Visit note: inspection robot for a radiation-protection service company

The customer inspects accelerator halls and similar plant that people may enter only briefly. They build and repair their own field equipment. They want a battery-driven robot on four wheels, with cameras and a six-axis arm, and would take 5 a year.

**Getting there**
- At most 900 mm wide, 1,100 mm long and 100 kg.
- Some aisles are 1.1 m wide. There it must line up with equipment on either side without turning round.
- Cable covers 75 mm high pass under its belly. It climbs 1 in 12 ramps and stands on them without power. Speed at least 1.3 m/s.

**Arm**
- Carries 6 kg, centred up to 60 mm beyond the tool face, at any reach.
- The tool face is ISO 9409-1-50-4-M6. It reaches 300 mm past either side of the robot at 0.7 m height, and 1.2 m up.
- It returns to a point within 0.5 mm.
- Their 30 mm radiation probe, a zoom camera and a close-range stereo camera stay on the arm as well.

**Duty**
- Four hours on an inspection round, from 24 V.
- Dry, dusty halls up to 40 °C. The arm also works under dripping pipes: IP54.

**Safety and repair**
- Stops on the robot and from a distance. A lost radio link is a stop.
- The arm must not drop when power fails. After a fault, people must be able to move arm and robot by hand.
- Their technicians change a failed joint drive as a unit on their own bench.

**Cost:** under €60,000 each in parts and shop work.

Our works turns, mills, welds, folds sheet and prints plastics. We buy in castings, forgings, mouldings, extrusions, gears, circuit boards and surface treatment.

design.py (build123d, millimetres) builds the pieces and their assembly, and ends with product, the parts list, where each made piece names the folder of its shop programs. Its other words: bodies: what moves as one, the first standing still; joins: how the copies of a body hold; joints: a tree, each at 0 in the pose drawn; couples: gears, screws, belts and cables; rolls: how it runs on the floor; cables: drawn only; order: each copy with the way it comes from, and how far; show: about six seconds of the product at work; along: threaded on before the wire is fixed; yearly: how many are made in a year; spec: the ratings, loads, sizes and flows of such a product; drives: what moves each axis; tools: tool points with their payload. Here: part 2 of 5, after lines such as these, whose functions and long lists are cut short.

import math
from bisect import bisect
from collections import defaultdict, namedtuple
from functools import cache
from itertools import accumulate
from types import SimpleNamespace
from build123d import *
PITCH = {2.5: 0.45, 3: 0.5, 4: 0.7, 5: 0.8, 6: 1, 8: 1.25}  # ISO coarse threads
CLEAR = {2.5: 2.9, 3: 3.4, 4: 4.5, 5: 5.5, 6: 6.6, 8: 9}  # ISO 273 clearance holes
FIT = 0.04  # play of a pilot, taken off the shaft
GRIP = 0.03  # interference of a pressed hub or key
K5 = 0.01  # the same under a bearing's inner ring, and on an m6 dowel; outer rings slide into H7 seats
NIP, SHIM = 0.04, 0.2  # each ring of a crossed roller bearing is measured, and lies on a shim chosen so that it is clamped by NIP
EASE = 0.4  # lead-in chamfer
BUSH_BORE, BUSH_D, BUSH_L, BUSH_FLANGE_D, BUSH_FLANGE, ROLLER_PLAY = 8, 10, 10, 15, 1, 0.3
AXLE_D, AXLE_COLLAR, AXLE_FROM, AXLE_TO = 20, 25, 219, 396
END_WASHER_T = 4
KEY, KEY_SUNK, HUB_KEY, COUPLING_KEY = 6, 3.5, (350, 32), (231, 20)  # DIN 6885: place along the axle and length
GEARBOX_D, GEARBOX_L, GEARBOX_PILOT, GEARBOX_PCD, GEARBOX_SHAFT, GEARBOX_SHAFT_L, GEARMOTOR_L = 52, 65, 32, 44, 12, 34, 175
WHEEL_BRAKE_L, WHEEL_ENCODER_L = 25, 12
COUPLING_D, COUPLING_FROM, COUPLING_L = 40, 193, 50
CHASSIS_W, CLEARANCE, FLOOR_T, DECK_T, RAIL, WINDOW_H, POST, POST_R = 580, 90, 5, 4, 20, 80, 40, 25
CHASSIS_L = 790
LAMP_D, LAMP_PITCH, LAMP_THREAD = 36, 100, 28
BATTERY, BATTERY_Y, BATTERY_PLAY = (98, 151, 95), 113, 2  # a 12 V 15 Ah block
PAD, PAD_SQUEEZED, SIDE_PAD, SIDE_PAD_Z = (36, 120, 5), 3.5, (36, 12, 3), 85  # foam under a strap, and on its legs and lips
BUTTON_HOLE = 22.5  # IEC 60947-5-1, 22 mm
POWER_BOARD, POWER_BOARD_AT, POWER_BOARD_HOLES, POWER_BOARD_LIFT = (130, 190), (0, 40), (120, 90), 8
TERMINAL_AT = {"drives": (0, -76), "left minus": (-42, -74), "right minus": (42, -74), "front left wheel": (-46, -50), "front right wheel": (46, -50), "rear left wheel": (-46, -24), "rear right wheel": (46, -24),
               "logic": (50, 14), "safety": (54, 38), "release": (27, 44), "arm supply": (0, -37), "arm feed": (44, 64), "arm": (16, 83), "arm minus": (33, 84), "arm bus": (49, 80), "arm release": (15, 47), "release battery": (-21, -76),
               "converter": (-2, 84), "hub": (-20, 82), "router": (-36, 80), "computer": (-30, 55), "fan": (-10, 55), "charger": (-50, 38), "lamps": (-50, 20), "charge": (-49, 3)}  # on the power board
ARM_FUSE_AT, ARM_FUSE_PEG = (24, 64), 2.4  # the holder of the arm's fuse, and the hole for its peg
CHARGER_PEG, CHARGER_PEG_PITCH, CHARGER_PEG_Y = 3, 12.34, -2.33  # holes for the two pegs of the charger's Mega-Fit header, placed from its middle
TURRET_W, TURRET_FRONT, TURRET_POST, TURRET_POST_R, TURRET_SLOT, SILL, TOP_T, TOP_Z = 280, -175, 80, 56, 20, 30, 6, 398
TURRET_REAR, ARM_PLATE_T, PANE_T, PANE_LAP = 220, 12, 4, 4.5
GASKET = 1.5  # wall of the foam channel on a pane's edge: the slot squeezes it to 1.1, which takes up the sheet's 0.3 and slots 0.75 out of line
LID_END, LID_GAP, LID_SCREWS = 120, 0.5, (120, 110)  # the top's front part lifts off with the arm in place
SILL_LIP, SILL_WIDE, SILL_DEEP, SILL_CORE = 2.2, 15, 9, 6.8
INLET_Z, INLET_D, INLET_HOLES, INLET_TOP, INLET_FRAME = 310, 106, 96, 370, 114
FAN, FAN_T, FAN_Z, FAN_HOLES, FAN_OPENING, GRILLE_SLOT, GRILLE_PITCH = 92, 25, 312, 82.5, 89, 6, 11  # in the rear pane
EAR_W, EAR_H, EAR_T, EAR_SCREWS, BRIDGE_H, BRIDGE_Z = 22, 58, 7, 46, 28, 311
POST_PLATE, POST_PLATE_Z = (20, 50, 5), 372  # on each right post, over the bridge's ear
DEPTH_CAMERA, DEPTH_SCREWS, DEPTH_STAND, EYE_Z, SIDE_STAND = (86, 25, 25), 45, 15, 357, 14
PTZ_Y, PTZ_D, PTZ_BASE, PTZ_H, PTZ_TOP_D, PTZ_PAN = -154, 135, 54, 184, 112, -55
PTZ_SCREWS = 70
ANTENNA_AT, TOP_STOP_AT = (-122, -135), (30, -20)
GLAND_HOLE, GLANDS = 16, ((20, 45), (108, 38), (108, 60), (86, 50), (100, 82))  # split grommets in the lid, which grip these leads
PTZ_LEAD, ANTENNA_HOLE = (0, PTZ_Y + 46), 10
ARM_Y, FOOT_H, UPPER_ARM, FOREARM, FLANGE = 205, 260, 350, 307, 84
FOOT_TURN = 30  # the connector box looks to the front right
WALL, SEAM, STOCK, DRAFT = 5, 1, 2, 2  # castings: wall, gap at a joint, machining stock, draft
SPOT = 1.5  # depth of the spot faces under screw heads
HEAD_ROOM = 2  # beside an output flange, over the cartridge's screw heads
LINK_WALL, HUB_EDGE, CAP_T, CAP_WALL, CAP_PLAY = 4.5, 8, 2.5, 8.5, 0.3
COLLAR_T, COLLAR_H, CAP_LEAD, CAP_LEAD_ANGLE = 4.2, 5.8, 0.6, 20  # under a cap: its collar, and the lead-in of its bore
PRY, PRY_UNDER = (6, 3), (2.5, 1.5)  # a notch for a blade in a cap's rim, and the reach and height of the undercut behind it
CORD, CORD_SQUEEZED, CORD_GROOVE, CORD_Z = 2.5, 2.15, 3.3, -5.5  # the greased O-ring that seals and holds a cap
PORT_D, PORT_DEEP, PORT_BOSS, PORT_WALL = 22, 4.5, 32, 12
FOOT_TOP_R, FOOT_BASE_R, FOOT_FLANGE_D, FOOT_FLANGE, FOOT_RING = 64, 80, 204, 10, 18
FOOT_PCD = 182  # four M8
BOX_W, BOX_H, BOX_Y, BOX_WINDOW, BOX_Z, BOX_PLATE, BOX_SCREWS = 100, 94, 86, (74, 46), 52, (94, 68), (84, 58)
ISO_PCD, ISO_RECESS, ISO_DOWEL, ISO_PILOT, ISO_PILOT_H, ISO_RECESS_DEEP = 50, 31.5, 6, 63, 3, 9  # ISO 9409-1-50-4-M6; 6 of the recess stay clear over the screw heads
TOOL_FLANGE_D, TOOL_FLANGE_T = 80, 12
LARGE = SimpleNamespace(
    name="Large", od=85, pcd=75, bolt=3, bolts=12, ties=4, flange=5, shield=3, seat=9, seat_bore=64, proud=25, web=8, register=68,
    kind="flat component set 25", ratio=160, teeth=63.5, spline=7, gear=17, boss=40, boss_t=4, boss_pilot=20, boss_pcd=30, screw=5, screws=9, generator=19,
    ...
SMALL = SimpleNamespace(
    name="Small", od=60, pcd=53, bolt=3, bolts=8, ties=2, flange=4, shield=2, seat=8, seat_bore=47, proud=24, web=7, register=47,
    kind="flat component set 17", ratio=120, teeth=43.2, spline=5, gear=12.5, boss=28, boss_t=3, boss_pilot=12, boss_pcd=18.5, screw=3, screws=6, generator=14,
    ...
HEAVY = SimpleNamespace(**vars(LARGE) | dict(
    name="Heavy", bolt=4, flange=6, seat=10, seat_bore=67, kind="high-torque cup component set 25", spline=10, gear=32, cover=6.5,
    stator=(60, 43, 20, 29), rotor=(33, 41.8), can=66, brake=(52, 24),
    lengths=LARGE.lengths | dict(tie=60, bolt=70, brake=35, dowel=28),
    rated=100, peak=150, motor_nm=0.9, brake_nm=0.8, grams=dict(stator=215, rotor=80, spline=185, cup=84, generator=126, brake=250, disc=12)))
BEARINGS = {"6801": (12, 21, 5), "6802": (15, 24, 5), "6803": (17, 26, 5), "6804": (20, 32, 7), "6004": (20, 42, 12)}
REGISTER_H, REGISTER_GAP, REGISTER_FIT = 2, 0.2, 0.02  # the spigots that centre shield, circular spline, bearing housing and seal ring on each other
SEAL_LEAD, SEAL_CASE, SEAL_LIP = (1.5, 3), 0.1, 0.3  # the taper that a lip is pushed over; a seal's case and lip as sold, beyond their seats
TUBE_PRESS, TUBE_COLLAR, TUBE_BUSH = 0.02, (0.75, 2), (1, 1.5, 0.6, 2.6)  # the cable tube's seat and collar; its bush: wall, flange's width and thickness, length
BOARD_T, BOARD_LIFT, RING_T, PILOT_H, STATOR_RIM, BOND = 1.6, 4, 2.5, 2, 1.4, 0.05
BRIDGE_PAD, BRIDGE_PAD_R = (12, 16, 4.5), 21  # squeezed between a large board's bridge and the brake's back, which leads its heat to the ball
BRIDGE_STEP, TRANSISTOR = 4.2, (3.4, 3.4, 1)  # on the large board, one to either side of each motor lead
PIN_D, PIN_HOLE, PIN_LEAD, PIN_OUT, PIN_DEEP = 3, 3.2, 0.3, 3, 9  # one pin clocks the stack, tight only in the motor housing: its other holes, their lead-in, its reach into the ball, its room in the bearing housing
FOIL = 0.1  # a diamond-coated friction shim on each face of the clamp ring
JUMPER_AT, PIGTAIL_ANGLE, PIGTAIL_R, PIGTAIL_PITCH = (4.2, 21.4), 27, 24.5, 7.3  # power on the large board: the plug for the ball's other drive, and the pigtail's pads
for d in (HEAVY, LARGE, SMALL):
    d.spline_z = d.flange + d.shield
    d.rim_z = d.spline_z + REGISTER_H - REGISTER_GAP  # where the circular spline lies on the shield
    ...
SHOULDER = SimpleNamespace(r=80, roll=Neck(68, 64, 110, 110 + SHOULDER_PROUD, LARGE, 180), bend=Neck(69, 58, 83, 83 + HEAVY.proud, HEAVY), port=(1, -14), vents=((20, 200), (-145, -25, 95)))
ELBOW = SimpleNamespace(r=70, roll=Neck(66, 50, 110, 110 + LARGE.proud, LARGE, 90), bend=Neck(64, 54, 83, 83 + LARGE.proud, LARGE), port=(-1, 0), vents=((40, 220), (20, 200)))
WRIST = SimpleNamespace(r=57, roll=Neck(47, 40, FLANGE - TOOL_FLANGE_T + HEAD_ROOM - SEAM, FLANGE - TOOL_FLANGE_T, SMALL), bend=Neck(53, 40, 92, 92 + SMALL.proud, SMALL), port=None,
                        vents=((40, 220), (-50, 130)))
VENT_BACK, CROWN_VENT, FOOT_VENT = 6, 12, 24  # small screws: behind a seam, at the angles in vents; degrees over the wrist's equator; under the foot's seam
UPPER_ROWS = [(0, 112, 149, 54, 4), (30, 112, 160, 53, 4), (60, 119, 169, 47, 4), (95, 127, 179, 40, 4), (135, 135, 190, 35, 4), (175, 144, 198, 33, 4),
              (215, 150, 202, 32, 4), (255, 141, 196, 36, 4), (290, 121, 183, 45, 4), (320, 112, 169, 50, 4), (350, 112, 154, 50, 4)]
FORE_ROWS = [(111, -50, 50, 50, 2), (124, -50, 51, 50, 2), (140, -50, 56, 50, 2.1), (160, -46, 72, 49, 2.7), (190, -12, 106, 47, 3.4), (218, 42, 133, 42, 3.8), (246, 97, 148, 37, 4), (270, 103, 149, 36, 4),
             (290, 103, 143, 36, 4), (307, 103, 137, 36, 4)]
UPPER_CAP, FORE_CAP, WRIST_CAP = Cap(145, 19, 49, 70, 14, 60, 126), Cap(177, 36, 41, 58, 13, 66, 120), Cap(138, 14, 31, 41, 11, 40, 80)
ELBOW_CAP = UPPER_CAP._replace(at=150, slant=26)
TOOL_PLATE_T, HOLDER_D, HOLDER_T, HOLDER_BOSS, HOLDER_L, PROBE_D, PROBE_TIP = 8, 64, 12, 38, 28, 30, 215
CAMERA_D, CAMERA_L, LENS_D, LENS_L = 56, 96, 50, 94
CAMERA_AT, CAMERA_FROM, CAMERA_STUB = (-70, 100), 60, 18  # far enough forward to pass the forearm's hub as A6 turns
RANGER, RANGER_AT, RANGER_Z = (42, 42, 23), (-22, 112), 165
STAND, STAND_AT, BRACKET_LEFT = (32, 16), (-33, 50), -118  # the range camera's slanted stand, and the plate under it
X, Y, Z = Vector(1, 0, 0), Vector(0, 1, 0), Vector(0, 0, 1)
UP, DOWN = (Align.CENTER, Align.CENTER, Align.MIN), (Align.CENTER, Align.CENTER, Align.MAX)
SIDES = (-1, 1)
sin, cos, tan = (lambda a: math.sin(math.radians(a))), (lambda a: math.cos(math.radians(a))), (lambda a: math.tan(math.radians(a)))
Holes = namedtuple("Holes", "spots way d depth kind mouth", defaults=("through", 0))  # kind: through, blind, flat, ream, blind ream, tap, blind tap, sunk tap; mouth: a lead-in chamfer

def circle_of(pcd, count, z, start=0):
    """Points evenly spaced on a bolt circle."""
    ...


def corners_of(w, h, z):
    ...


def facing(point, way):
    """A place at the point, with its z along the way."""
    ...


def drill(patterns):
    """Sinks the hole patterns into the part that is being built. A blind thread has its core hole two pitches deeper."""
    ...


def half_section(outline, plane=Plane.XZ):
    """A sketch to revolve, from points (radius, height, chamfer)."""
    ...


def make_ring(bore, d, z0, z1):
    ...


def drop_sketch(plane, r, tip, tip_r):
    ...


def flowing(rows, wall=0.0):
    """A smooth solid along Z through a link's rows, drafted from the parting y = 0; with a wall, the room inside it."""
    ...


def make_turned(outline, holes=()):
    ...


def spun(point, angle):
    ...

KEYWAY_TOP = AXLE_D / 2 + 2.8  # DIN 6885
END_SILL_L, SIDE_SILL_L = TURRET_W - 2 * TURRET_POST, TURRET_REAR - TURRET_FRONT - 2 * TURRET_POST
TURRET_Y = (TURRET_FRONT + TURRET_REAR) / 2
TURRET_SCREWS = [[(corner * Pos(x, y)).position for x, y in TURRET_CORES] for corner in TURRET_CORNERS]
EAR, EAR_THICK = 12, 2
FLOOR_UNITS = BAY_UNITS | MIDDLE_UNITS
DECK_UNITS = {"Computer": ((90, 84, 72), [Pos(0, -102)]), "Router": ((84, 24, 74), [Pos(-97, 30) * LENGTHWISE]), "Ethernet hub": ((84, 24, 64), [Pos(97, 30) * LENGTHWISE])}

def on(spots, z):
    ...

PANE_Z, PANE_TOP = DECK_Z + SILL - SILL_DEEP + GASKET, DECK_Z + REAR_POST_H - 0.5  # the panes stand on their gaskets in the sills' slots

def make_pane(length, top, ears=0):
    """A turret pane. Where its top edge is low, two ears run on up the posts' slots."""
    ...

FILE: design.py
@cache
def make_inlet_frame():  # clamps a dust gauze behind the inlet; the gauze is left out
    with BuildPart() as frame:
        with BuildSketch():
            RectangleRounded(INLET_FRAME, INLET_FRAME, 6)
            Circle(INLET_D / 2, mode=Mode.SUBTRACT)
            with GridLocations(INLET_HOLES, INLET_HOLES, 2, 2):
                Circle(2.5, mode=Mode.SUBTRACT)
        extrude(amount=PANE_T)
    return frame.part


@cache
def make_side_pane():
    with BuildPart() as pane:
        extrude(make_pane(SIDE_SILL_L, PANE_TOP), PANE_T)
        with Locations((0, BRIDGE_Z + 26 - PANE_Z)):
            Hole(5)  # for the side camera's lead
    return pane.part


@cache
def make_fan_pane():  # its slots let the air out and keep fingers off the fan
    with BuildPart() as pane:
        extrude(make_pane(END_SILL_L, PANE_TOP), PANE_T)
        with BuildSketch(Plane((0, FAN_Z - PANE_Z, 0))):
            with GridLocations(FAN_HOLES, FAN_HOLES, 2, 2):
                Circle(2.5)
            for row in GridLocations(0, GRILLE_PITCH, 1, 8).local_locations:
                with Locations(row):
                    SlotOverall(round(2 * math.sqrt((FAN_OPENING / 2) ** 2 - row.position.Y**2)), GRILLE_SLOT)
        extrude(amount=PANE_T, mode=Mode.SUBTRACT)
    return pane.part


FOOT_SPOTS = [Vector(0, ARM_Y) + Vector(p) for p in circle_of(FOOT_PCD, 4, 0, 45 + FOOT_TURN)]
FOOT_DOWEL = Vector(0, ARM_Y) + Vector(*spun((0, FOOT_PCD / 2), FOOT_TURN))
PTZ_SPOTS = [Vector(side * PTZ_SCREWS / 2, PTZ_Y - 36) for side in SIDES]
LID_SPOTS = [Vector(side * LID_SCREWS[0], LID_SCREWS[1]) for side in SIDES]
TOP_CUT = [Holes(on(FOOT_SPOTS, TOP_T), -Z, CLEAR[8], TOP_T), Holes(on([FOOT_DOWEL], TOP_T), -Z, CLEAR[6], TOP_T)]
LID_CUT = [Holes(on(TURRET_SCREWS[0] + TURRET_SCREWS[1], TOP_T), -Z, CLEAR[6], TOP_T), Holes(on(PTZ_SPOTS + LID_SPOTS, TOP_T), -Z, CLEAR[5], TOP_T),
           Holes(on([*GLANDS, PTZ_LEAD], TOP_T), -Z, GLAND_HOLE, TOP_T), Holes(on([ANTENNA_AT], TOP_T), -Z, 8, TOP_T), Holes(on([TOP_STOP_AT], TOP_T), -Z, BUTTON_HOLE, TOP_T)]
ARM_PLATE_CUT = [Holes(on(TURRET_SCREWS[2] + TURRET_SCREWS[3], ARM_PLATE_T), -Z, CLEAR[6], ARM_PLATE_T), Holes(on(TURRET_SCREWS[2] + TURRET_SCREWS[3], ARM_PLATE_T), -Z, 11, 6.5, "flat"),
                 Holes(on(FOOT_SPOTS, ARM_PLATE_T), -Z, 8, ARM_PLATE_T, "tap"), Holes(on([FOOT_DOWEL], ARM_PLATE_T), -Z, 6, ARM_PLATE_T, "ream"),
                 Holes(on(LID_SPOTS, ARM_PLATE_T), -Z, 5, ARM_PLATE_T, "tap")]
FOOT_SEAT_R = FOOT_FLANGE_D / 2 + 2
ARM_PLATE_FRONT = ARM_Y - FOOT_SEAT_R


def turret_plan(front):
    with BuildSketch() as plan:
        with Locations((0, TURRET_Y)):
            RectangleRounded(TURRET_W, TURRET_REAR - TURRET_FRONT, TURRET_POST_R)
        with Locations((0, ARM_Y)):
            Circle(FOOT_SEAT_R)
        with Locations((0, PTZ_Y)):
            Circle(PTZ_D / 2 + 2)
        with Locations((0, front)):
            Rectangle(2 * TURRET_W, CHASSIS_L, align=(Align.CENTER, Align.MIN), mode=Mode.INTERSECT)
    return plan.sketch


@cache
def make_top_plate():
    with BuildPart() as top:
        extrude(turret_plan(LID_END + LID_GAP), TOP_T)
        with Locations((0, ARM_Y)):
            Cylinder(FOOT_SEAT_R, TOP_T, align=UP)
        drill(TOP_CUT)
    return top.part


@cache
def make_turret_lid():
    with BuildPart() as lid:
        extrude(turret_plan(-CHASSIS_L / 2), TOP_T)
        split(bisect_by=Plane.XZ.offset(-LID_END))
        with Locations((0, ARM_Y)):
            Hole(FOOT_SEAT_R + LID_GAP)
        drill(LID_CUT)
    return lid.part


@cache
def make_arm_plate():
    with BuildPart() as plate:
        extrude(turret_plan(ARM_PLATE_FRONT), ARM_PLATE_T)
        drill(ARM_PLATE_CUT)
    return plate.part


def bridge_sketch(span):
    """A camera bridge from post to post, with an ear on each."""
    with BuildSketch() as bridge:
        Rectangle(span, BRIDGE_H)
        with GridLocations(span, 0, 2, 1):
            RectangleRounded(EAR_W, EAR_H, 5)
            SlotOverall(22, 11, rotation=90, mode=Mode.SUBTRACT)
        with GridLocations(span, EAR_SCREWS, 2, 2):
            Circle(CLEAR[5] / 2, mode=Mode.SUBTRACT)
    return bridge.sketch


FRONT_SPAN, SIDE_SPAN = END_SILL_L + 2 * TURRET_SLOT, SIDE_SILL_L + 2 * TURRET_SLOT
EYE, EYE_SCREWS = (32, 32, 14), 20


@cache
def make_front_bridge():
    eye = EYE_Z - BRIDGE_Z
    with BuildPart() as bridge:
        extrude(bridge_sketch(FRONT_SPAN), EAR_T)
        with BuildSketch():
            RectangleRounded(FRONT_SPAN - EAR_W - 2, BRIDGE_H, 3)
        with BuildSketch(Plane.XY.offset(DEPTH_STAND)):
            RectangleRounded(DEPTH_CAMERA[0] + 14, BRIDGE_H - 2, 3)
        loft()
        with BuildSketch():
            RectangleRounded(EYE[0], eye + EYE[1] / 2, 4, align=(Align.CENTER, Align.MIN))
        extrude(amount=5)
        drill([Holes([(side * DEPTH_SCREWS / 2, 0, 0) for side in SIDES], Z, CLEAR[3], DEPTH_STAND), Holes([(side * DEPTH_SCREWS / 2, 0, 0) for side in SIDES], Z, 7, DEPTH_STAND - 6, "flat"),
               Holes([(side * EYE_SCREWS / 2, eye, 0) for side in SIDES], Z, CLEAR[3], 5)])
    return bridge.part


@cache
def make_side_bridge():
    with BuildPart() as bridge:
        extrude(bridge_sketch(SIDE_SPAN), EAR_T)
        with BuildSketch():
            RectangleRounded(SIDE_SPAN - EAR_W - 2, BRIDGE_H, 3)
        with BuildSketch(Plane.XY.offset(SIDE_STAND)):
            RectangleRounded(SIDE_SPAN - 3 * EAR_W, BRIDGE_H - 2, 3)
        loft()
        with BuildSketch():
            with GridLocations(SIDE_SPAN / 2 - 12, 0, 2, 1):
                RectangleRounded(SIDE_SPAN / 3 - 8, BRIDGE_H - 8, 3)
        extrude(amount=SIDE_STAND - 3, mode=Mode.SUBTRACT)
        spots = [(side * EYE_SCREWS / 2, 0, 0) for side in SIDES]
        drill([Holes(spots, Z, CLEAR[3], SIDE_STAND), Holes(spots, Z, 7, SIDE_STAND - 6, "flat")])
    return bridge.part


def make_left_bridge():
    return make_side_bridge()


@cache
def make_post_plate():
    with BuildPart() as plate:
        with BuildSketch():
            RectangleRounded(*POST_PLATE[:2], 1)
            Circle(CLEAR[5] / 2, mode=Mode.SUBTRACT)
        extrude(amount=POST_PLATE[2])
    return plate.part


@cache
def make_power_board():
    with BuildPart() as board:
        with BuildSketch():
            RectangleRounded(*POWER_BOARD, 3)
            with GridLocations(*POWER_BOARD_HOLES, 2, 3):
                Circle(1.6, mode=Mode.SUBTRACT)
            with Locations(ARM_FUSE_AT):
                Circle(ARM_FUSE_PEG / 2, mode=Mode.SUBTRACT)
            with Locations(TERMINAL_AT["charger"]), Locations((0, CHARGER_PEG_Y)), GridLocations(CHARGER_PEG_PITCH, 0, 2, 1):
                Circle(CHARGER_PEG / 2, mode=Mode.SUBTRACT)
        extrude(amount=BOARD_T)
    return board.part


# ---------------------------------------------------------------- drive cartridges; z points out of the ball

def bolt_spots(d, z, ties=None):
    """The cartridge's bolt circle: all of it, the ties that hold the cartridge together, or the bolts that hold it in the ball."""
    return [p for k, p in enumerate(circle_of(d.pcd, d.bolts, z)) if ties is None or ties == (k % (d.bolts // d.ties) == 0)]


def pin_spot(d, z):
    return (*spun((d.pcd / 2, 0), 180 / d.bolts), z)


def pin_hole(d, z, depth, kind="through"):
    """The pin comes from the motor's side, and slides in this hole."""
    return Holes([pin_spot(d, z)], Z, PIN_HOLE, depth, kind, PIN_LEAD)


def inner_ring_d(name):
    bore, outside, _ = BEARINGS[name]
    return round(bore + 0.32 * (outside - bore), 1)


def lead_spots(d, z):
    """Where the motor's three leads leave its rear winding, each through a hole of its own."""
    return [(-d.lead_r, k * d.lead_pitch, z) for k in (-1, 0, 1)]


def brake_spot(d, z):
    """Where the brake's leads leave its back."""
    return (*spun((d.brake_pcd / 2, 0), d.brake_lead), z)


PIGTAIL_PADS = [spun((PIGTAIL_R, side * PIGTAIL_PITCH / 2), PIGTAIL_ANGLE) for side in (1, -1)]


def motor_housing(d):
    """The rear bearing locates the shaft both ways: its outer ring lies between the lip and the brake."""
    od, can, bore, seat, lip = d.od / 2 - FIT, d.can / 2, (d.stator[0] + BOND) / 2, BEARINGS[d.rear][1] / 2, d.back_z + BEARINGS[d.rear][2]
    outline = [(bore, d.flange, EASE), (od, d.flange, EASE), (od, 0, EASE), (can, 0), (can, d.back_z, EASE), (seat, d.back_z, 0.3), (seat, lip), (seat - 1.5, lip), (seat - 1.5, d.floor_z),
               (bore - STATOR_RIM, d.floor_z), (bore - STATOR_RIM, d.stack_z), (bore, d.stack_z)]
    floor = d.floor_z - d.back_z
    return outline, [Holes(bolt_spots(d, d.flange, False), -Z, CLEAR[d.bolt], d.flange), Holes(bolt_spots(d, d.flange, True), -Z, d.bolt, d.flange, "tap"), Holes([pin_spot(d, d.flange)], -Z, PIN_D, d.flange, "ream"),
                     Holes(circle_of(d.brake_pcd, 3, d.back_z), Z, 2.5, floor, "tap"), Holes(lead_spots(d, d.back_z), Z, d.lead + 0.5, floor)]


def motor_shield(d):
    """One bore takes the front bearing, which floats in it, and the input seal."""
    od, spigot, seat, nose, floor = d.od / 2 - 0.1, d.stator[0] / 2, BEARINGS[d.front][1] / 2, d.stator[1] / 2 + 0.2, d.rim_z - REGISTER_H
    outline = [(d.register / 2, d.rim_z, 0.3), (od, d.rim_z, EASE), (od, d.flange, EASE), (spigot, d.flange), (spigot, 0, EASE), (nose, 0), (nose, d.front_z, 0.2), (seat, d.front_z, 0.3), (seat, floor, 0.3), (d.register / 2, floor)]
    return outline, [Holes(bolt_spots(d, d.rim_z), -Z, CLEAR[d.bolt], d.rim_z - d.flange), pin_hole(d, d.flange, d.rim_z - d.flange)]


def motor_shaft(d):
    """The rear bearing's inner ring lies between a shoulder and the brake's hub; the nose holds the seal that runs on the cable tube."""
    front, rear, shoulder = (BEARINGS[d.front][0] + K5) / 2, (BEARINGS[d.rear][0] + K5) / 2, d.back_z + BEARINGS[d.rear][2]
    seat, rotor, collar, hub, ring = (d.generator + GRIP) / 2, (d.rotor[0] - BOND) / 2, d.rotor[0] / 2 + 1.5, (d.brake_bore + GRIP) / 2, (d.ring_bore - BOND) / 2
    rotor_top, ahead, behind, well = d.stack_z + d.stator[2], inner_ring_d(d.front) / 2 - 0.2, inner_ring_d(d.rear) / 2 - 0.2, d.nose_z - d.tube_seal[2]
    return [(d.bore / 2, well), (d.tube_seal[1] / 2, well), (d.tube_seal[1] / 2, d.nose_z, 0.3), (seat, d.nose_z, 0.3), (seat, d.spline_z), (front, d.spline_z, 0.2), (front, d.front_z), (min(rotor, ahead), d.front_z),
            *([(ahead, rotor_top + 1), (rotor, rotor_top)] if rotor > ahead else []), (rotor, d.stack_z), (collar, d.stack_z), (collar, d.stack_z - 2), (behind, d.stack_z - 2), (behind, shoulder), (rear, shoulder),
            (rear, d.back_z + 0.2), (hub, d.back_z + 0.2), (hub, d.shaft_z + RING_T), (ring, d.shaft_z + RING_T), (ring, d.shaft_z, 0.2), (d.bore / 2, d.shaft_z, 0.2)], []


def bearing_housing(d):
    od, seat, cup, spigot = d.od / 2 - 0.1, d.cross[1] / 2, d.teeth / 2 + 1, (d.register - REGISTER_FIT) / 2
    lip, under, shoulder, rim, top = seat - 3, d.boss_z + 0.5, d.cross_z + NIP - SHIM, d.cover_z - REGISTER_H, d.cover_z - REGISTER_GAP
    outline = [(seat, top, EASE), (spigot, top, 0.3), (spigot, rim), (od, rim, EASE), (od, d.nose_z, EASE), (d.register / 2, d.nose_z, 0.3), (d.register / 2, d.nose_z + REGISTER_H), (cup, d.nose_z + REGISTER_H),
               (cup, under), (lip, under), (lip, shoulder), (seat, shoulder)]
    return outline, [Holes(bolt_spots(d, d.nose_z), Z, CLEAR[d.bolt], rim - d.nose_z), pin_hole(d, d.nose_z, PIN_DEEP, "blind")]


def seal_ring(d):
    od, top, lip, rim = d.od / 2 - 0.1, d.seal_z, min(d.cross[1] / 2 - 3, d.seal[1] / 2 - 1.5), d.cover_z - REGISTER_H
    outline = [(d.seal[1] / 2, top, EASE), (od, top, EASE), (od, rim, EASE), (d.register / 2, rim, 0.3), (d.register / 2, d.cover_z), (lip, d.cover_z), (lip, top - d.seal[2]), (d.seal[1] / 2, top - d.seal[2])]
    return outline, [Holes(bolt_spots(d, top), -Z, CLEAR[d.bolt], top - rim)]


def link_spots(d, z):
    return circle_of(d.link_pcd, d.screws, z, 180 + 180 / d.screws)


def boss_spots(d, z):
    return circle_of(d.boss_pcd, d.screws, z, 180)


def link_dowel(d, z):
    return (-d.link_pcd / 2, 0, z)


def output_flange(d):
    way, top, spare = d.tube[0] / 2 + 0.5, d.face_z + PILOT_H, 1.5 * PITCH[d.screw] + 0.1
    shoulder, recess = d.cover_z + SHIM - NIP, d.cross_z + PILOT_H + TUBE_COLLAR[1] + 0.5
    outline = [(way, top, EASE), ((d.pilot - FIT) / 2, top, EASE), ((d.pilot - FIT) / 2, d.face_z), (d.head / 2, d.face_z, EASE), (d.head / 2, shoulder + SEAL_LEAD[1]), (d.head / 2 - SEAL_LEAD[0], shoulder),
               (d.cross[0] / 2, shoulder), (d.cross[0] / 2, d.cross_z, EASE), (d.boss_pilot / 2, d.cross_z, 0.3), (d.boss_pilot / 2, recess), (way, recess)]
    return outline, [Holes(link_spots(d, d.face_z), -Z, d.screw, d.lengths["link"] - d.web + spare, "blind tap"), Holes([link_dowel(d, d.face_z)], -Z, d.dowel, 5, "blind ream"),
                     Holes(boss_spots(d, d.cross_z), Z, d.screw, d.lengths["gear"] - d.boss_t - d.clamp + spare, "blind tap")]


def clamp_ring(d):
    bore, pilot, rim, front, rear = d.tube[0] / 2, (d.boss_pilot - FIT) / 2, d.clamp_d / 2, d.cross_z - FOIL, d.boss_z + FOIL
    outline = [(bore, d.cross_z + PILOT_H, 0.3), (pilot, d.cross_z + PILOT_H, 0.3), (pilot, front), (rim, front, 0.3), (rim, rear, 0.3), (pilot, rear), (pilot, d.boss_z - d.boss_t, 0.3), (bore, d.boss_z - d.boss_t, 0.3)]
    return outline, [Holes(boss_spots(d, front), -Z, CLEAR[d.screw], front - rear)]


def cable_tube(d):
    """Pressed into the clamp ring up to its collar; its free end runs in a bush in the drive board."""
    bore, running, seat, collar = d.tube[1] / 2, (d.tube[0] - FIT) / 2, (d.tube[0] + TUBE_PRESS) / 2, d.tube[0] / 2 + TUBE_COLLAR[0]
    low, under = d.boss_z - d.boss_t, d.cross_z + PILOT_H
    return [(bore, under + TUBE_COLLAR[1]), (collar, under + TUBE_COLLAR[1], 0.2), (collar, under), (seat, under), (seat, low), (running, low), (running, d.tube_z, 0.6), (bore, d.tube_z)], []


def on_top(spot):
    """A place across a cartridge, as its board has it: the top side faces away from the motor."""
    return spot[0], -spot[1]


WIRE_HOLES = {1.75: [on_top(spot) for spot in lead_spots(LARGE, 0)], 3.75: [on_top(spot) for spot in PIGTAIL_PADS]}  # for the large board's heavy leads


def make_drive_board(d, wire_holes=()):
    with BuildPart() as board:
        with BuildSketch():
            Circle(d.board / 2)
            Circle(d.tube[0] / 2 + TUBE_BUSH[0], mode=Mode.SUBTRACT)
            with PolarLocations(d.brake_pcd / 2, 3):
                Circle(1.35, mode=Mode.SUBTRACT)
            for size, spots in wire_holes:
                with Locations(*spots):
                    Circle(size / 2, mode=Mode.SUBTRACT)
        extrude(amount=BOARD_T)
    return board.part


@cache
def make_heavy_motor_housing():
    return make_turned(*motor_housing(HEAVY))


@cache
def make_heavy_motor_shield():
    return make_turned(*motor_shield(HEAVY))


@cache
def make_heavy_motor_shaft():
    return make_turned(*motor_shaft(HEAVY))


@cache
def make_heavy_bearing_housing():
    return make_turned(*bearing_housing(HEAVY))


@cache
def make_heavy_seal_ring():
    return make_turned(*seal_ring(HEAVY))


@cache
def make_heavy_cable_tube():
    return make_turned(*cable_tube(HEAVY))


@cache
def make_large_motor_housing():
    return make_turned(*motor_housing(LARGE))


@cache
def make_large_motor_shield():
    return make_turned(*motor_shield(LARGE))


@cache
def make_large_motor_shaft():
    return make_turned(*motor_shaft(LARGE))


@cache
def make_large_bearing_housing():
    return make_turned(*bearing_housing(LARGE))


@cache
def make_large_seal_ring():
    return make_turned(*seal_ring(LARGE))


@cache
def make_large_output_flange():
    return make_turned(*output_flange(LARGE))


@cache
def make_large_clamp_ring():
    return make_turned(*clamp_ring(LARGE))


@cache
def make_large_cable_tube():
    return make_turned(*cable_tube(LARGE))


@cache
def make_large_drive_board():
    return make_drive_board(LARGE, WIRE_HOLES.items())


@cache
def make_small_motor_housing():
    return make_turned(*motor_housing(SMALL))


@cache
def make_small_motor_shield():
    return make_turned(*motor_shield(SMALL))


@cache
def make_small_motor_shaft():
    return make_turned(*motor_shaft(SMALL))


@cache
def make_small_bearing_housing():
    return make_turned(*bearing_housing(SMALL))


@cache
def make_small_seal_ring():
    return make_turned(*seal_ring(SMALL))


@cache
def make_small_output_flange():
    return make_turned(*output_flange(SMALL))


@cache
def make_small_clamp_ring():
    return make_turned(*clamp_ring(SMALL))


@cache
def make_small_cable_tube():
    return make_turned(*cable_tube(SMALL))


@cache
def make_small_drive_board():
    return make_drive_board(SMALL)


# ---------------------------------------------------------------- ball housings: the roll neck lies along z, the bend neck along x

ALONG_X = Plane((0, 0, 0), Z, X)  # z along the bend neck


def neck_radius(ball, neck, at):
    start = math.sqrt(ball.r**2 - neck.root**2)
    return neck.root + (neck.r - neck.root) * (at - start) / (neck.seam - start)


def seat_of(neck):
    """Where the cartridge's flange lies, from the ball's centre."""
    return neck.face - neck.drive.face_z


def bulb(ball, wall, end):
    """The ball with its roll neck up to end, or with a wall the room in them."""
    r, root = ball.r - wall, ball.roll.root * (ball.r - wall) / ball.r
    start = math.sqrt(r * r - root * root)
    with BuildPart() as solid:
        with BuildSketch(Plane.XZ):
            with BuildLine():
                if end > start:
                    ThreePointArc((0, -r), (-r, 0), (-root, start))
                    Polyline((-root, start), (wall - neck_radius(ball, ball.roll, end), end), (0, end), (0, -r))
                else:
                    ThreePointArc((0, -r), (-r, 0), (-math.sqrt(r * r - end * end), end))
                    Polyline((-math.sqrt(r * r - end * end), end), (0, end), (0, -r))
            make_face()
        revolve(axis=Axis.Z)
    return solid.part


def cone_of(ball, neck, wall, start, end, plane):
    return plane * make_turned([(0, start), (neck_radius(ball, neck, start) - wall, start), (neck_radius(ball, neck, end) - wall, end), (0, end)])


def port_way(ball):
    side, tilt = ball.port
    return Vector(0, side * cos(tilt), sin(tilt))


def ball_skin(ball, stock=0):
    with BuildPart() as skin:
        add(bulb(ball, 0, ball.roll.seam + stock))
        add(cone_of(ball, ball.bend, 0, math.sqrt(ball.r**2 - ball.bend.root**2) - 3, ball.bend.seam + stock, ALONG_X))
    return skin.part


def neck_room(ball, neck, stock, past):
    """A neck's mouth, the cartridge's seat and the passage behind it. With stock, as the core leaves them."""
    d, seat = neck.drive, seat_of(neck)
    rim, mouth = seat + d.flange, neck.r - WALL
    wide = neck_radius(ball, neck, rim + 3) - WALL
    ledge = [(d.od / 2 - stock, seat + stock), (d.od / 2 - stock, rim)]
    return [(0, seat - d.seat - 3), (d.seat_bore / 2 - stock, seat - d.seat - 3), (d.seat_bore / 2 - stock, seat + stock), *ledge, (wide - 2, rim), (wide, rim + 3), (mouth, neck.seam - 2), (mouth, neck.seam + past), (0, neck.seam + past)]


def ball_room(ball, stock=0, past=1):
    roll_back, bend_back = (seat_of(neck) - neck.drive.seat for neck in (ball.roll, ball.bend))
    start = math.sqrt(ball.r**2 - ball.bend.root**2) - 6
    with BuildPart() as room:
        add(bulb(ball, WALL, roll_back))
        if bend_back > start:
            add(cone_of(ball, ball.bend, WALL + 1, start, bend_back, ALONG_X))
        split(bisect_by=Plane.XY.offset(roll_back), keep=Keep.BOTTOM)
        split(bisect_by=ALONG_X.offset(bend_back), keep=Keep.BOTTOM)
        if bend_back <= start:  # a deep seat: the roll neck's room reaches over it
            add(split(bulb(ball, WALL, roll_back), Plane.XY.offset(ball.bend.root - 2), Keep.TOP, Mode.PRIVATE))
        if bend_back > ball.roll.root + 10:
            add(cone_of(ball, ball.bend, WALL + 0.5, ball.roll.root, bend_back, ALONG_X))
        add(make_turned(neck_room(ball, ball.roll, stock, past)))
        add(ALONG_X * make_turned(neck_room(ball, ball.bend, stock, past)))
        if ball.port:
            with Locations(facing(port_way(ball) * (ball.r - PORT_WALL), port_way(ball))):
                Cone(PORT_BOSS / 2 - 4, PORT_BOSS / 2 + 4, PORT_WALL, align=UP, mode=Mode.SUBTRACT)
    return room.part


def seats_of(ball):
    """Each neck, with the place of its cartridge."""
    return [(neck, plane.offset(seat_of(neck)).location * Rot(0, 0, neck.clock)) for neck, plane in ((ball.bend, ALONG_X), (ball.roll, Plane.XY))]


def seat_holes(ball):
    return [Holes([tuple((seat * Pos(p)).position) for p in spots], -Plane(seat).z_dir, d, neck.drive.seat, *kind)
            for neck, seat in seats_of(ball) for spots, d, *kind in ((bolt_spots(neck.drive, 0, False), neck.drive.bolt, "tap"), ([pin_spot(neck.drive, 0)], PIN_HOLE, "through", PIN_LEAD))]


def vent_holes(ball):
    holes = []  # for the small sunk screws behind the seams, which only plug them
    for neck, plane, angles in zip((ball.roll, ball.bend), (Plane.XY, ALONG_X), ball.vents):
        for angle in angles:
            at = neck.seam - VENT_BACK
            lean = neck_radius(ball, neck, at - 1) - neck_radius(ball, neck, at)
            out = Vector(cos(angle), sin(angle), 0)
            way = plane.from_local_coords((out + lean * Z).normalized())
            holes.append(Holes([tuple(plane.from_local_coords(out * neck_radius(ball, neck, at) + at * Z) - way * 0.3)], -way, 3, WALL + 1.5, "sunk tap"))
    if not ball.port:  # the wrist has one more, on its crown
        way = Vector(0, cos(CROWN_VENT), -sin(CROWN_VENT))
        holes.append(Holes([tuple(way * (ball.r - 0.3))], -way, 3, WALL + 1.5, "sunk tap"))
    return holes


def port_holes(ball):
    if not ball.port:
        return []
    way = port_way(ball)
    return [Holes([tuple(way * ball.r)], -way, PORT_D, PORT_DEEP, "flat"), Holes([tuple(way * (ball.r - PORT_DEEP))], -way, 8, PORT_WALL - PORT_DEEP, "tap")]


def make_ball(ball):
    with BuildPart() as housing:
        add(ball_skin(ball))
        add(ball_room(ball), mode=Mode.SUBTRACT)
        drill(seat_holes(ball) + vent_holes(ball) + port_holes(ball))
    return housing.part


@cache
def make_shoulder_housing():
    return make_ball(SHOULDER)


@cache
def make_elbow_housing():
    return make_ball(ELBOW)


@cache
def make_wrist_housing():
    return make_ball(WRIST)


# ---------------------------------------------------------------- links, along z

def hub_of(origin, axis, toward, neck, cap):
    """A link's end: its frame (z along the joint, x toward the link's middle), and the flat that takes the cap."""
    frame = Plane(origin, toward, axis)
    flat = Plane(frame.from_local_coords((0, 0, cap.at)), toward * cos(cap.slant) + axis * sin(cap.slant), axis * cos(cap.slant) - toward * sin(cap.slant))
    return SimpleNamespace(frame=frame, flat=flat, cap=cap, opening=cap.ring + 2 * CORD_SQUEEZED, drive=neck.drive, r=neck.r, seam=neck.seam + SEAM, face=neck.face, back=neck.face + neck.drive.web)

UPPER_HUBS = [hub_of((0, 0, 0), X, Z, SHOULDER.bend, UPPER_CAP), hub_of((0, 0, UPPER_ARM), X, -Z, ELBOW.bend, ELBOW_CAP)]
FORE_HUBS = [hub_of((0, 0, 0), Z, X, ELBOW.roll, FORE_CAP), hub_of((0, 0, FOREARM), X, -Z, WRIST.bend, WRIST_CAP)]
FLAT_STOCK, FLAT_BACK = 3.5, 70  # over a flat as cast; how far it reaches back


def hub_barrel(hub):
    with BuildPart() as barrel:
        with Locations(hub.frame.offset(hub.seam)):
            Cylinder(hub.r, 2 * hub.r, align=UP)
        split(bisect_by=hub.flat.offset(FLAT_STOCK), keep=Keep.BOTTOM)
        fillet(barrel.edges().filter_by(GeomType.ELLIPSE), HUB_EDGE)
    return barrel.part


def above_flat(hub, height, roll=0):
    """What lies more than height over a hub's flat, near that hub; roll tips it about its length."""
    with BuildPart() as cutter:
        with Locations(hub.flat.location * Pos(-FLAT_BACK, 0, height) * Rot(roll, 0, 0)):
            Box(FLAT_BACK + hub.cap.reach - height, 160, 36, align=(Align.MIN, Align.CENTER, Align.MIN))
    return cutter.part


@cache
def upper_arm_skin():
    with BuildPart() as skin:
        add(flowing(UPPER_ROWS))
        for hub in UPPER_HUBS:
            add(hub_barrel(hub))
    return skin.part


@cache
def forearm_skin():
    with BuildPart() as skin:
        add(flowing(FORE_ROWS))
        add(hub_barrel(FORE_HUBS[1]))
    return skin.part


def hub_cavity(hub, stock, past):
    """The room round the cartridge's nose, the pad that its flange bears on, and the bore for the pilot."""
    d, wide = hub.drive, hub.r - WALL - 0.5
    pad = d.head / 2 + 2
    return [(0, hub.seam - past), (wide, hub.seam - past), (wide, hub.face + HEAD_ROOM, 2), (pad + 1.5 * HEAD_ROOM, hub.face + HEAD_ROOM), (pad - 1.5 * stock, hub.face - stock), (d.pilot / 2 - stock, hub.face - stock), (d.pilot / 2 - stock, hub.back + 3), (0, hub.back + 3)]


def screw_room(hub):
    """Between a hub's web and its cap."""
    with BuildPart() as room:
        with Locations(hub.frame.offset(hub.back + SPOT)):
            Cylinder(hub.opening / 2 + 4, 2 * hub.r, align=UP)
        split(bisect_by=hub.flat.offset(-CAP_WALL + 1), keep=Keep.BOTTOM)
    return room.part


def link_room(rows, hubs, stock=0, past=1):
    with BuildPart() as room:
        add(flowing(rows[1:-1], LINK_WALL))
        for hub in hubs:
            add(screw_room(hub))
            with Locations(hub.frame.offset(hub.back + SPOT)):
                Cylinder(hub.r + 1, hub.back - hub.seam + 3, align=DOWN, mode=Mode.SUBTRACT)
            add(above_flat(hub, -CAP_WALL), mode=Mode.SUBTRACT)
        for hub in hubs:
            add(hub.frame * make_turned(hub_cavity(hub, stock, past)))
            with Locations(hub.flat.offset(-CAP_WALL - 1)):
                Cylinder(hub.opening / 2 - stock, CAP_WALL + 1 + past, align=UP)
    return room.part


def web_holes(hub):
    d, at = hub.drive, hub.frame.from_local_coords
    way, through = hub.frame.z_dir, d.web + SPOT
    return [Holes([tuple(at(p)) for p in link_spots(d, hub.face)], way, CLEAR[d.screw], through), Holes([tuple(at(link_dowel(d, hub.face)))], way, d.dowel, through, "ream"),
            Holes([tuple(at(p)) for p in link_spots(d, hub.back + SPOT)], -way, 2 * d.screw, SPOT, "flat")]


def make_link(skin, rows, hubs):
    with BuildPart() as link:
        add(skin)
        for hub in hubs:
            add(above_flat(hub, 0), mode=Mode.SUBTRACT)
        add(link_room(rows, hubs), mode=Mode.SUBTRACT)
        for hub in hubs:
            extrude(drop_sketch(hub.flat.offset(-CAP_T), *hub.cap[2:5]), CAP_T + 1, dir=hub.flat.z_dir, mode=Mode.SUBTRACT)
            with Locations(hub.flat.offset(-CAP_T)):
                Cone(hub.opening / 2, hub.opening / 2 + CAP_LEAD, CAP_LEAD / tan(CAP_LEAD_ANGLE), align=DOWN, mode=Mode.SUBTRACT)
            drill(web_holes(hub))
    return link.part


@cache
def make_upper_arm():
    return make_link(upper_arm_skin(), UPPER_ROWS, UPPER_HUBS)


@cache
def make_forearm():
    return make_link(forearm_skin(), FORE_ROWS, FORE_HUBS)


def make_cap(cap):
    """A flat teardrop whose face is z = 0, with a collar whose O-ring grips the link's bore."""
    r, groove, end = cap.ring / 2 + CORD_SQUEEZED - CAP_PLAY, cap.ring / 2, -CAP_T - COLLAR_H
    upper, lower = CORD_Z + CORD_GROOVE / 2, CORD_Z - CORD_GROOVE / 2
    with BuildPart() as piece:
        extrude(drop_sketch(Plane.XY.offset(-CAP_T), cap.r - CAP_PLAY, cap.tip, cap.tip_r - CAP_PLAY), CAP_T, dir=Z)
        fillet(piece.edges().group_by(Axis.Z)[-1], 0.8)
        revolve(half_section([(r - COLLAR_T, -CAP_T), (r, -CAP_T), (r, upper), (groove, upper), (groove, lower), (r, lower), (r, end, EASE), (r - COLLAR_T, end)]), axis=Axis.Z)
        with Locations((CAP_PLAY - cap.r, 0, -CAP_T)):
            Box(2 * PRY[1], PRY[0], CAP_T, align=UP, mode=Mode.SUBTRACT)
            Box(2 * (PRY[1] + PRY_UNDER[0]), PRY[0], PRY_UNDER[1], align=UP, mode=Mode.SUBTRACT)
    return piece.part


@cache
def make_upper_arm_cap():
    return make_cap(UPPER_CAP)


@cache
def make_forearm_cap():
    return make_cap(FORE_CAP)


@cache
def make_wrist_cap():
    return make_cap(WRIST_CAP)


# ---------------------------------------------------------------- the arm's foot

FOOT_TOP, FOOT_FACE = FOOT_H - SHOULDER.roll.seam - SEAM, FOOT_H - SHOULDER.roll.face
FOOT_BACK, FOOT_PAD = FOOT_FACE - LARGE.web - SPOT, 8
FOOT_HOLES = [Holes(circle_of(FOOT_PCD, 4, 0, 45), Z, CLEAR[8], FOOT_FLANGE), Holes([(0, FOOT_PCD / 2, 0)], Z, 6, FOOT_FLANGE, "ream"), Holes(link_spots(LARGE, FOOT_BACK), Z, 2 * LARGE.screw, SPOT, "flat"),
              Holes(link_spots(LARGE, FOOT_FACE), -Z, CLEAR[LARGE.screw], LARGE.web), Holes([link_dowel(LARGE, FOOT_FACE)], -Z, LARGE.dowel, LARGE.web + SPOT, "ream"),
              Holes([(x, -BOX_Y, BOX_Z + z) for x, z, _ in corners_of(*BOX_SCREWS, 0)], Y, 3, 6, "blind tap")]


FOOT_LEAN = math.degrees(math.atan2(FOOT_BASE_R - FOOT_TOP_R - 1, FOOT_TOP - FOOT_RING - FOOT_FLANGE - 3))
FOOT_VENT_HOLES = [Holes([(0, 0.3 - FOOT_TOP_R - 1 - (FOOT_VENT - FOOT_RING) * tan(FOOT_LEAN), FOOT_TOP - FOOT_VENT)], Vector(0, cos(FOOT_LEAN), -sin(FOOT_LEAN)), 3, WALL + 1.5, "sunk tap")]


def foot_box(inset):
    """The connector box on the foot's front, drafted upward."""
    with BuildPart() as box:
        for z, lean in ((FOOT_FLANGE / 2 if not inset else -STOCK - 1, 0), (BOX_H - inset, BOX_H * tan(DRAFT / 2))):
            with BuildSketch(Plane.XY.offset(z)):
                RectangleRounded(BOX_W + 6 - 2 * inset - 2 * lean, BOX_Y + (-FOOT_PAD - 1 if inset else 3) - lean, 5, align=(Align.CENTER, Align.MAX))
        loft()
    return box.part


def foot_skin(stock=0):
    rim = FOOT_FLANGE_D / 2
    with BuildPart() as skin:
        revolve(half_section([(0, -stock), (rim, -stock), (rim - 0.4, FOOT_FLANGE, EASE), (FOOT_BASE_R + 3, FOOT_FLANGE), (FOOT_BASE_R, FOOT_FLANGE + 3), (FOOT_TOP_R + 1, FOOT_TOP - FOOT_RING), (FOOT_TOP_R + 0.4, FOOT_TOP - FOOT_RING),
                              (FOOT_TOP_R - 0.2, FOOT_TOP + stock), (0, FOOT_TOP + stock)], Plane.YZ), axis=Axis.Z)
        add(foot_box(0))
    return skin.part


def foot_room(stock=0, past=1):
    wide, pad, bore = FOOT_TOP_R - WALL, LARGE.head / 2 + 2, LARGE.pilot / 2 - stock
    with BuildPart() as room:
        revolve(half_section([(0, -past), (FOOT_BASE_R - WALL, -past), (FOOT_BASE_R - WALL, FOOT_FLANGE), (wide + 4, FOOT_BACK, 3), (bore, FOOT_BACK), (bore, FOOT_FACE + stock), (pad - 1.5 * stock, FOOT_FACE + stock), (pad + 1.5 * HEAD_ROOM, FOOT_FACE - HEAD_ROOM),
                              (wide + 2, FOOT_FACE - HEAD_ROOM, 2), (wide, FOOT_TOP + past), (0, FOOT_TOP + past)], Plane.YZ), axis=Axis.Z)
        add(foot_box(FOOT_PAD + 3))
    return room.part


@cache
def make_arm_foot():
    with BuildPart() as foot:
        add(foot_skin())
        add(foot_room(), mode=Mode.SUBTRACT)
        with Locations((0, -BOX_Y, FOOT_FLANGE + 4)):
            Box(2 * BOX_W, 10, BOX_H, align=(Align.CENTER, Align.MAX, Align.MIN), mode=Mode.SUBTRACT)
        with BuildSketch(Plane.XZ.offset(BOX_Y)):
            with Locations((0, BOX_Z)):
                RectangleRounded(*BOX_WINDOW, 7)
        extrude(amount=-FOOT_PAD - 8, mode=Mode.SUBTRACT)
        drill(FOOT_HOLES + FOOT_VENT_HOLES)
    return foot.part


BOX_PLATE_T = 3
SOCKETS, PILOT_LAMP, POWER_SOCKET = [(25, 12), (25, -11)], (7, -11), (-16, -6)
POWER_SOCKET_D = 22


@cache
def make_connector_plate():
    with BuildPart() as plate:
        with BuildSketch():
            RectangleRounded(*BOX_PLATE, 5)
            with GridLocations(*BOX_SCREWS, 2, 2):
                Circle(CLEAR[3] / 2, mode=Mode.SUBTRACT)
            with Locations(*SOCKETS):
                Circle(8.1, mode=Mode.SUBTRACT)  # M12 panel socket with an M16 neck
            with Locations(PILOT_LAMP):
                Circle(4.1, mode=Mode.SUBTRACT)
            with Locations(POWER_SOCKET):
                Circle(POWER_SOCKET_D / 2 + 0.1, mode=Mode.SUBTRACT)
        extrude(amount=BOX_PLATE_T)
    return plate.part


# ---------------------------------------------------------------- flange and wrist package, z from the wrist's centre

TOOL_FACE, TOOL_WEB = WRIST.roll.face, TOOL_FLANGE_T - ISO_RECESS_DEEP
TOOL_FLANGE = ([(ISO_RECESS / 2, FLANGE, EASE), ((ISO_PILOT - FIT) / 2, FLANGE, EASE), ((ISO_PILOT - FIT) / 2, FLANGE - ISO_PILOT_H), (TOOL_FLANGE_D / 2, FLANGE - ISO_PILOT_H, EASE),
                (TOOL_FLANGE_D / 2, TOOL_FACE + HEAD_ROOM, EASE), (SMALL.head / 2 + 2, TOOL_FACE + HEAD_ROOM),
                (SMALL.head / 2 + 2, TOOL_FACE, EASE), (SMALL.pilot / 2, TOOL_FACE, EASE), (SMALL.pilot / 2, FLANGE - ISO_RECESS_DEEP), (ISO_RECESS / 2, FLANGE - ISO_RECESS_DEEP)],
               [Holes(circle_of(ISO_PCD, 4, FLANGE, 45), -Z, 6, TOOL_FLANGE_T - HEAD_ROOM, "tap"), Holes([(0, ISO_PCD / 2, FLANGE)], -Z, ISO_DOWEL, TOOL_FLANGE_T - HEAD_ROOM, "ream"),
                Holes(link_spots(SMALL, TOOL_FACE), Z, CLEAR[3], TOOL_WEB)])
DOWEL_SLOT_W, DOWEL_SLOT_RUN = SMALL.dowel + FIT, 1  # the pilot centres the flange; the output's dowel only clocks it, in a radial slot
RIM_HOLE_ANGLE = 80  # for a pin spanner in the flange's rim
RIM_HOLES = [Holes([(*spun((TOOL_FLANGE_D / 2, 0), RIM_HOLE_ANGLE), (TOOL_FACE + HEAD_ROOM + FLANGE - ISO_PILOT_H) / 2)], -Vector(spun((1, 0), RIM_HOLE_ANGLE)), 3.5, 5)]
HOLDER_Z = FLANGE + TOOL_PLATE_T
PROBE_Z, SET_SCREW_Z = HOLDER_Z + 4, HOLDER_Z + HOLDER_L - 7
PROBE_HOLDER = ([((PROBE_D + 0.1) / 2, HOLDER_Z + HOLDER_L, EASE), (HOLDER_BOSS / 2, HOLDER_Z + HOLDER_L, 1), (HOLDER_BOSS / 2, HOLDER_Z + HOLDER_T), (HOLDER_D / 2, HOLDER_Z + HOLDER_T, 2), (HOLDER_D / 2, HOLDER_Z, EASE),
                 ((ISO_RECESS - FIT) / 2, HOLDER_Z), ((ISO_RECESS - FIT) / 2, FLANGE - 3, EASE), (10, FLANGE - 3, EASE), (10, PROBE_Z), ((PROBE_D + 0.1) / 2, PROBE_Z)],
                [Holes(circle_of(ISO_PCD, 4, HOLDER_Z + HOLDER_T, 45), -Z, CLEAR[6], HOLDER_T), Holes([(0, -HOLDER_BOSS / 2, SET_SCREW_Z)], Y, 4, (HOLDER_BOSS - PROBE_D) / 2 + 1, "tap")])


@cache
def make_tool_flange():
    with BuildPart() as flange:
        revolve(half_section(TOOL_FLANGE[0]), axis=Axis.Z)
        drill(TOOL_FLANGE[1] + RIM_HOLES)
        with BuildSketch(Plane.XY.offset(TOOL_FACE)):
            with Locations(link_dowel(SMALL, 0)):
                SlotCenterToCenter(DOWEL_SLOT_RUN, DOWEL_SLOT_W)
        extrude(amount=TOOL_WEB, mode=Mode.SUBTRACT)
    return flange.part


@cache
def make_probe_holder():
    return make_turned(*PROBE_HOLDER)


CAMERA_SCREWS = (HOLDER_Z + 12, HOLDER_Z + 36)
CAMERA_FLAT = CAMERA_AT[1] - CAMERA_D / 2 + 3  # the camera's mounting face
RANGER_SCREWS, SHELF_T, SHELF_W = 20, 10, 40


@cache
def make_tool_bracket():
    with BuildPart() as bracket:
        with BuildSketch(Plane.XY.offset(FLANGE)) as plan:
            Polygon((0, -22), (0, HOLDER_D / 2), (STAND_AT[0] + STAND[0] / 2 + 1, STAND_AT[1] + STAND[1] / 2 + 1),
                    *[(CAMERA_AT[0] + side * (SHELF_W / 2 + 4), CAMERA_FLAT) for side in (1, -1)], (BRACKET_LEFT, 36), (BRACKET_LEFT, 6), (BRACKET_LEFT + 40, -22), align=None)
            fillet([v for v in plan.vertices() if v.X < -1], 5)
            Circle(HOLDER_D / 2)
        extrude(amount=TOOL_PLATE_T, dir=Z)
        with Locations((CAMERA_AT[0], CAMERA_FLAT, FLANGE)):  # shelf under the camera
            Box(SHELF_W, SHELF_T, CAMERA_SCREWS[1] + 10 - FLANGE, align=(Align.CENTER, Align.MAX, Align.MIN))
        for spot, z in ((STAND_AT, HOLDER_Z), (RANGER_AT, RANGER_Z - 6), (RANGER_AT, RANGER_Z)):  # stand for the range camera
            with BuildSketch(Plane((*spot, z))):
                RectangleRounded(*STAND, 4)
        loft(ruled=True)
        ranger = [(RANGER_AT[0] + side * RANGER_SCREWS / 2, RANGER_AT[1], FLANGE) for side in SIDES]
        drill([Holes([(0, 0, FLANGE)], Z, ISO_RECESS + 0.3, TOOL_PLATE_T), Holes(circle_of(ISO_PCD, 4, FLANGE, 45), Z, CLEAR[6], TOOL_PLATE_T), Holes([(0, ISO_PCD / 2, FLANGE)], Z, ISO_DOWEL + 0.2, TOOL_PLATE_T),
               Holes([(CAMERA_AT[0], CAMERA_FLAT, z) for z in CAMERA_SCREWS], -Y, CLEAR[4], SHELF_T), Holes(ranger, Z, CLEAR[3], RANGER_Z - FLANGE), Holes(ranger, Z, 7, RANGER_Z - FLANGE - 6, "flat")])
    return bracket.part


# ---------------------------------------------------------------- bought parts

def make_screw(d, length, head, socket):
    """A screw whose head bears on z = 0; head is its outline from the shank up."""
    with BuildPart() as screw:
        revolve(half_section([(0, -length), (d / 2, -length, 0.12 * d), *head, (0, head[-1][1])]), axis=Axis.Z)
        with BuildSketch(Plane.XY.offset(head[-1][1])):
            RegularPolygon(socket / 2, 6, major_radius=False)
        extrude(amount=-0.4 * d, mode=Mode.SUBTRACT)
    return screw.part


@cache
def make_cap_screw(d, length):
    r = {2.5: 4.5, 3: 5.5, 4: 7, 5: 8.5, 6: 10, 8: 13}[d] / 2
    return make_screw(d, length, [(d / 2, 0), (r, 0), (r, 0.9 * d), (r - 0.1 * d, d)], {2.5: 2, 3: 2.5, 4: 3, 5: 4, 6: 5, 8: 6}[d])


@cache
def make_button_screw(d, length):
    r = {3: 5.7, 4: 7.6, 5: 9.5, 6: 10.5, 8: 14}[d] / 2
    return make_screw(d, length, [(d / 2, 0), (r, 0), (r, 0.08 * d), (0.82 * r, 0.3 * d), (0.46 * r, 0.55 * d)], {3: 2, 4: 2.5, 5: 3, 6: 4, 8: 5}[d])


@cache
def make_sunk_screw(d, length):
    return make_screw(d, length, [(d / 2, -0.62 * d), (1.12 * d, 0)], 2)


@cache
def make_set_screw(d, length):
    return make_screw(d, length, [(d / 2, 0)], d / 2)


@cache
def make_dowel(d, length):
    return make_turned([(0, 0), ((d + K5) / 2, 0, 0.1 * d), ((d + K5) / 2, length, 0.1 * d), (0, length)])


@cache
def make_o_ring(bore):
    with BuildPart() as ring:
        Torus((bore + CORD) / 2, CORD / 2)
    return ring.part


def make_hexagon(flats, high, bore):
    with BuildPart() as nut:
        with BuildSketch():
            RegularPolygon(flats / 2, 6, major_radius=False)
            Circle(bore / 2, mode=Mode.SUBTRACT)
        extrude(amount=high)
    return nut.part


@cache
def make_pane_nut():
    return make_hexagon(7, 3.2, 4)


@cache
def make_lamp_nut():
    return make_hexagon(34, 5, LAMP_THREAD)


@cache
def make_board_standoff():
    with BuildPart() as standoff:
        add(make_hexagon(5.5, POWER_BOARD_LIFT, 3))
        Cylinder(1.5, 2, align=UP)
        Cylinder(1.5, FLOOR_T, align=DOWN)
    return standoff.part


@cache
def make_board_spacer():
    return make_ring(2.7, 4.5, 0, BOARD_LIFT)


@cache
def make_thermal_pad():
    """Sold flat; it takes the dents of the six transistors. The motor's three leads pass through it, and keep it clear of the code disc."""
    with BuildPart() as pad:
        with Locations((-BRIDGE_PAD_R, 0)):
            Box(*BRIDGE_PAD, align=DOWN)
        drill([Holes(lead_spots(LARGE, 0), -Z, LARGE.lead + 0.3, BRIDGE_PAD[2])])
        with Locations((-LARGE.lead_r, 0, -BRIDGE_PAD[2])), GridLocations(2 * BRIDGE_STEP, LARGE.lead_pitch, 2, 3):
            Box(*TRANSISTOR, align=UP, mode=Mode.SUBTRACT)
    return pad.part


@cache
def make_end_washer():
    return make_ring(8.4, 30, 0, END_WASHER_T)


@cache
def make_slot_nut():
    with BuildPart() as nut:
        with BuildSketch(Plane.YZ):
            Polygon((-5, 0), (-5, -2.1), (-4, -3.1), (4, -3.1), (5, -2.1), (5, 0), align=None)
        extrude(amount=2.9, both=True)
        Box(5.8, 5.8, 1.3, align=UP)
        Hole(2.5)
    return nut.part


@cache
def make_key(length):
    with BuildPart() as key:
        with BuildSketch():
            SlotOverall(length, KEY)
        extrude(amount=KEY)
    return key.part


@cache
def make_inner_ring(name):
    return make_ring(BEARINGS[name][0], inner_ring_d(name), 0, BEARINGS[name][2])


@cache
def make_outer_ring(name):
    return make_ring(inner_ring_d(name) + 0.5, BEARINGS[name][1], 0, BEARINGS[name][2])


@cache
def make_roller_bush():
    r = BUSH_D / 2 + GRIP  # sold oversize, for an H7 bore
    return make_turned([(BUSH_BORE / 2, 0), (BUSH_FLANGE_D / 2, 0), (BUSH_FLANGE_D / 2, -BUSH_FLANGE), (r, -BUSH_FLANGE), (r, -BUSH_L), (BUSH_BORE / 2, -BUSH_L)])


GEARBOX_THREADS = [Holes(circle_of(GEARBOX_PCD, 4, 0, 45), -Z, 5, 12, "tap")]
SHAFT_KEY = (4, 1.5)


@cache
def make_gearmotor_case():
    r, stub, encoder = GEARBOX_D / 2, GEARBOX_SHAFT / 2 + 0.05, WHEEL_ENCODER_L - GEARMOTOR_L
    brake = encoder + WHEEL_BRAKE_L
    return make_turned([(stub, 3), ((GEARBOX_PILOT - FIT) / 2, 3, EASE), ((GEARBOX_PILOT - FIT) / 2, 0), (r, 0, 0.5), (r, -GEARBOX_L, 0.5), (r - 1, -GEARBOX_L), (r - 1, -GEARBOX_L - 3), (r, -GEARBOX_L - 3),
                        (r, brake, 0.5), (r - 2, brake), (r - 2, encoder, 1), (r - 5, encoder), (r - 5, -GEARMOTOR_L, 2), (0, -GEARMOTOR_L), (0, -20), (stub, -20)], GEARBOX_THREADS)


@cache
def make_gearmotor_shaft():
    with BuildPart() as shaft:
        revolve(half_section([(0, -19.9), (GEARBOX_SHAFT / 2, -19.9), (GEARBOX_SHAFT / 2, GEARBOX_SHAFT_L, 0.5), (0, GEARBOX_SHAFT_L)]), axis=Axis.Z)
        with Locations((0, 0, GEARBOX_SHAFT_L - 2)):
            Box(GEARBOX_SHAFT / 2 + SHAFT_KEY[1], SHAFT_KEY[0], 15, align=(Align.MIN, Align.CENTER, Align.MAX))
    return shaft.part


@cache
def make_coupling():
    r, mid = COUPLING_D / 2, AXLE_FROM - COUPLING_FROM - 1
    with BuildPart() as coupling:
        revolve(half_section([(GEARBOX_SHAFT / 2, 0), (r, 0, 1), (r, mid - 5), (r - 1, mid - 5), (r - 1, mid + 5), (r, mid + 5), (r, COUPLING_L, 1), (AXLE_D / 2, COUPLING_L), (AXLE_D / 2, mid), (GEARBOX_SHAFT / 2, mid)]), axis=Axis.Z)
        Box(GEARBOX_SHAFT / 2 + SHAFT_KEY[1] + 0.3, SHAFT_KEY[0], mid, align=(Align.MIN, Align.CENTER, Align.MIN), mode=Mode.SUBTRACT)
        with Locations((0, 0, mid)):
            Box(KEYWAY_TOP, KEY, COUPLING_L, align=(Align.MIN, Align.CENTER, Align.MIN), mode=Mode.SUBTRACT)
    return coupling.part


POLE, POLE_H = 10, 8
POLES = [(side * (BATTERY[0] / 2 - 13), BATTERY[1] / 2 - 13, BATTERY[2]) for side in SIDES]


@cache
def make_battery():
    with BuildPart() as battery:
        Box(*BATTERY, align=UP)
        fillet(battery.edges(), 3)
        with Locations(*POLES):
            Box(POLE, POLE, POLE_H, align=UP)
    return battery.part


@cache
def make_battery_pad():
    with BuildPart() as pad:
        Box(*PAD, align=DOWN)
    return pad.part


@cache
def make_battery_side_pad():
    with BuildPart() as pad:
        Box(*SIDE_PAD, align=DOWN)
    return pad.part


GASKETS = {"Post gasket": (PANE_LAP + GASKET, PANE_TOP - PANE_Z), "End sill gasket": (SILL_DEEP, END_SILL_L - 1), "Side sill gasket": (SILL_DEEP, SIDE_SILL_L - 1)}  # depth and length


@cache
def make_gasket(name):
    """A channel along x, as sold; the pane's edge stands on y = 0."""
    deep, length = GASKETS[name]
    with BuildPart() as gasket:
        with BuildSketch(Plane.ZY):
            with Locations((0, -GASKET)):
                Rectangle(PANE_T + 2 * GASKET, deep, align=(Align.CENTER, Align.MIN))
            Rectangle(PANE_T, deep, align=(Align.CENTER, Align.MIN), mode=Mode.SUBTRACT)
        extrude(amount=length / 2, both=True)
    return gasket.part


@cache
def make_unit(name):
    """A closed electrical unit with two mounting ears."""
    size = {**FLOOR_UNITS, **DECK_UNITS}[name][0]
    with BuildPart() as unit:
        Box(*size, align=UP)
        chamfer(unit.edges().group_by(Axis.Z)[-1], 2)
        Box(size[0] + 2 * EAR, 16, EAR_THICK, align=UP)
        with GridLocations(size[0] + EAR, 0, 2, 1):
            Hole(CLEAR[4] / 2)
    return unit.part


LAMP_L = 22


@cache
def make_front_lamp():
    r = LAMP_D / 2
    return make_turned([(0, 3.5), (r - 5.5, 3.5), (r - 5, 2.5), (r - 4.5, 3.5), (r, 3.5, 1.5), (r, 0), (LAMP_THREAD / 2, 0), (LAMP_THREAD / 2, -LAMP_L, 1), (0, -LAMP_L)])
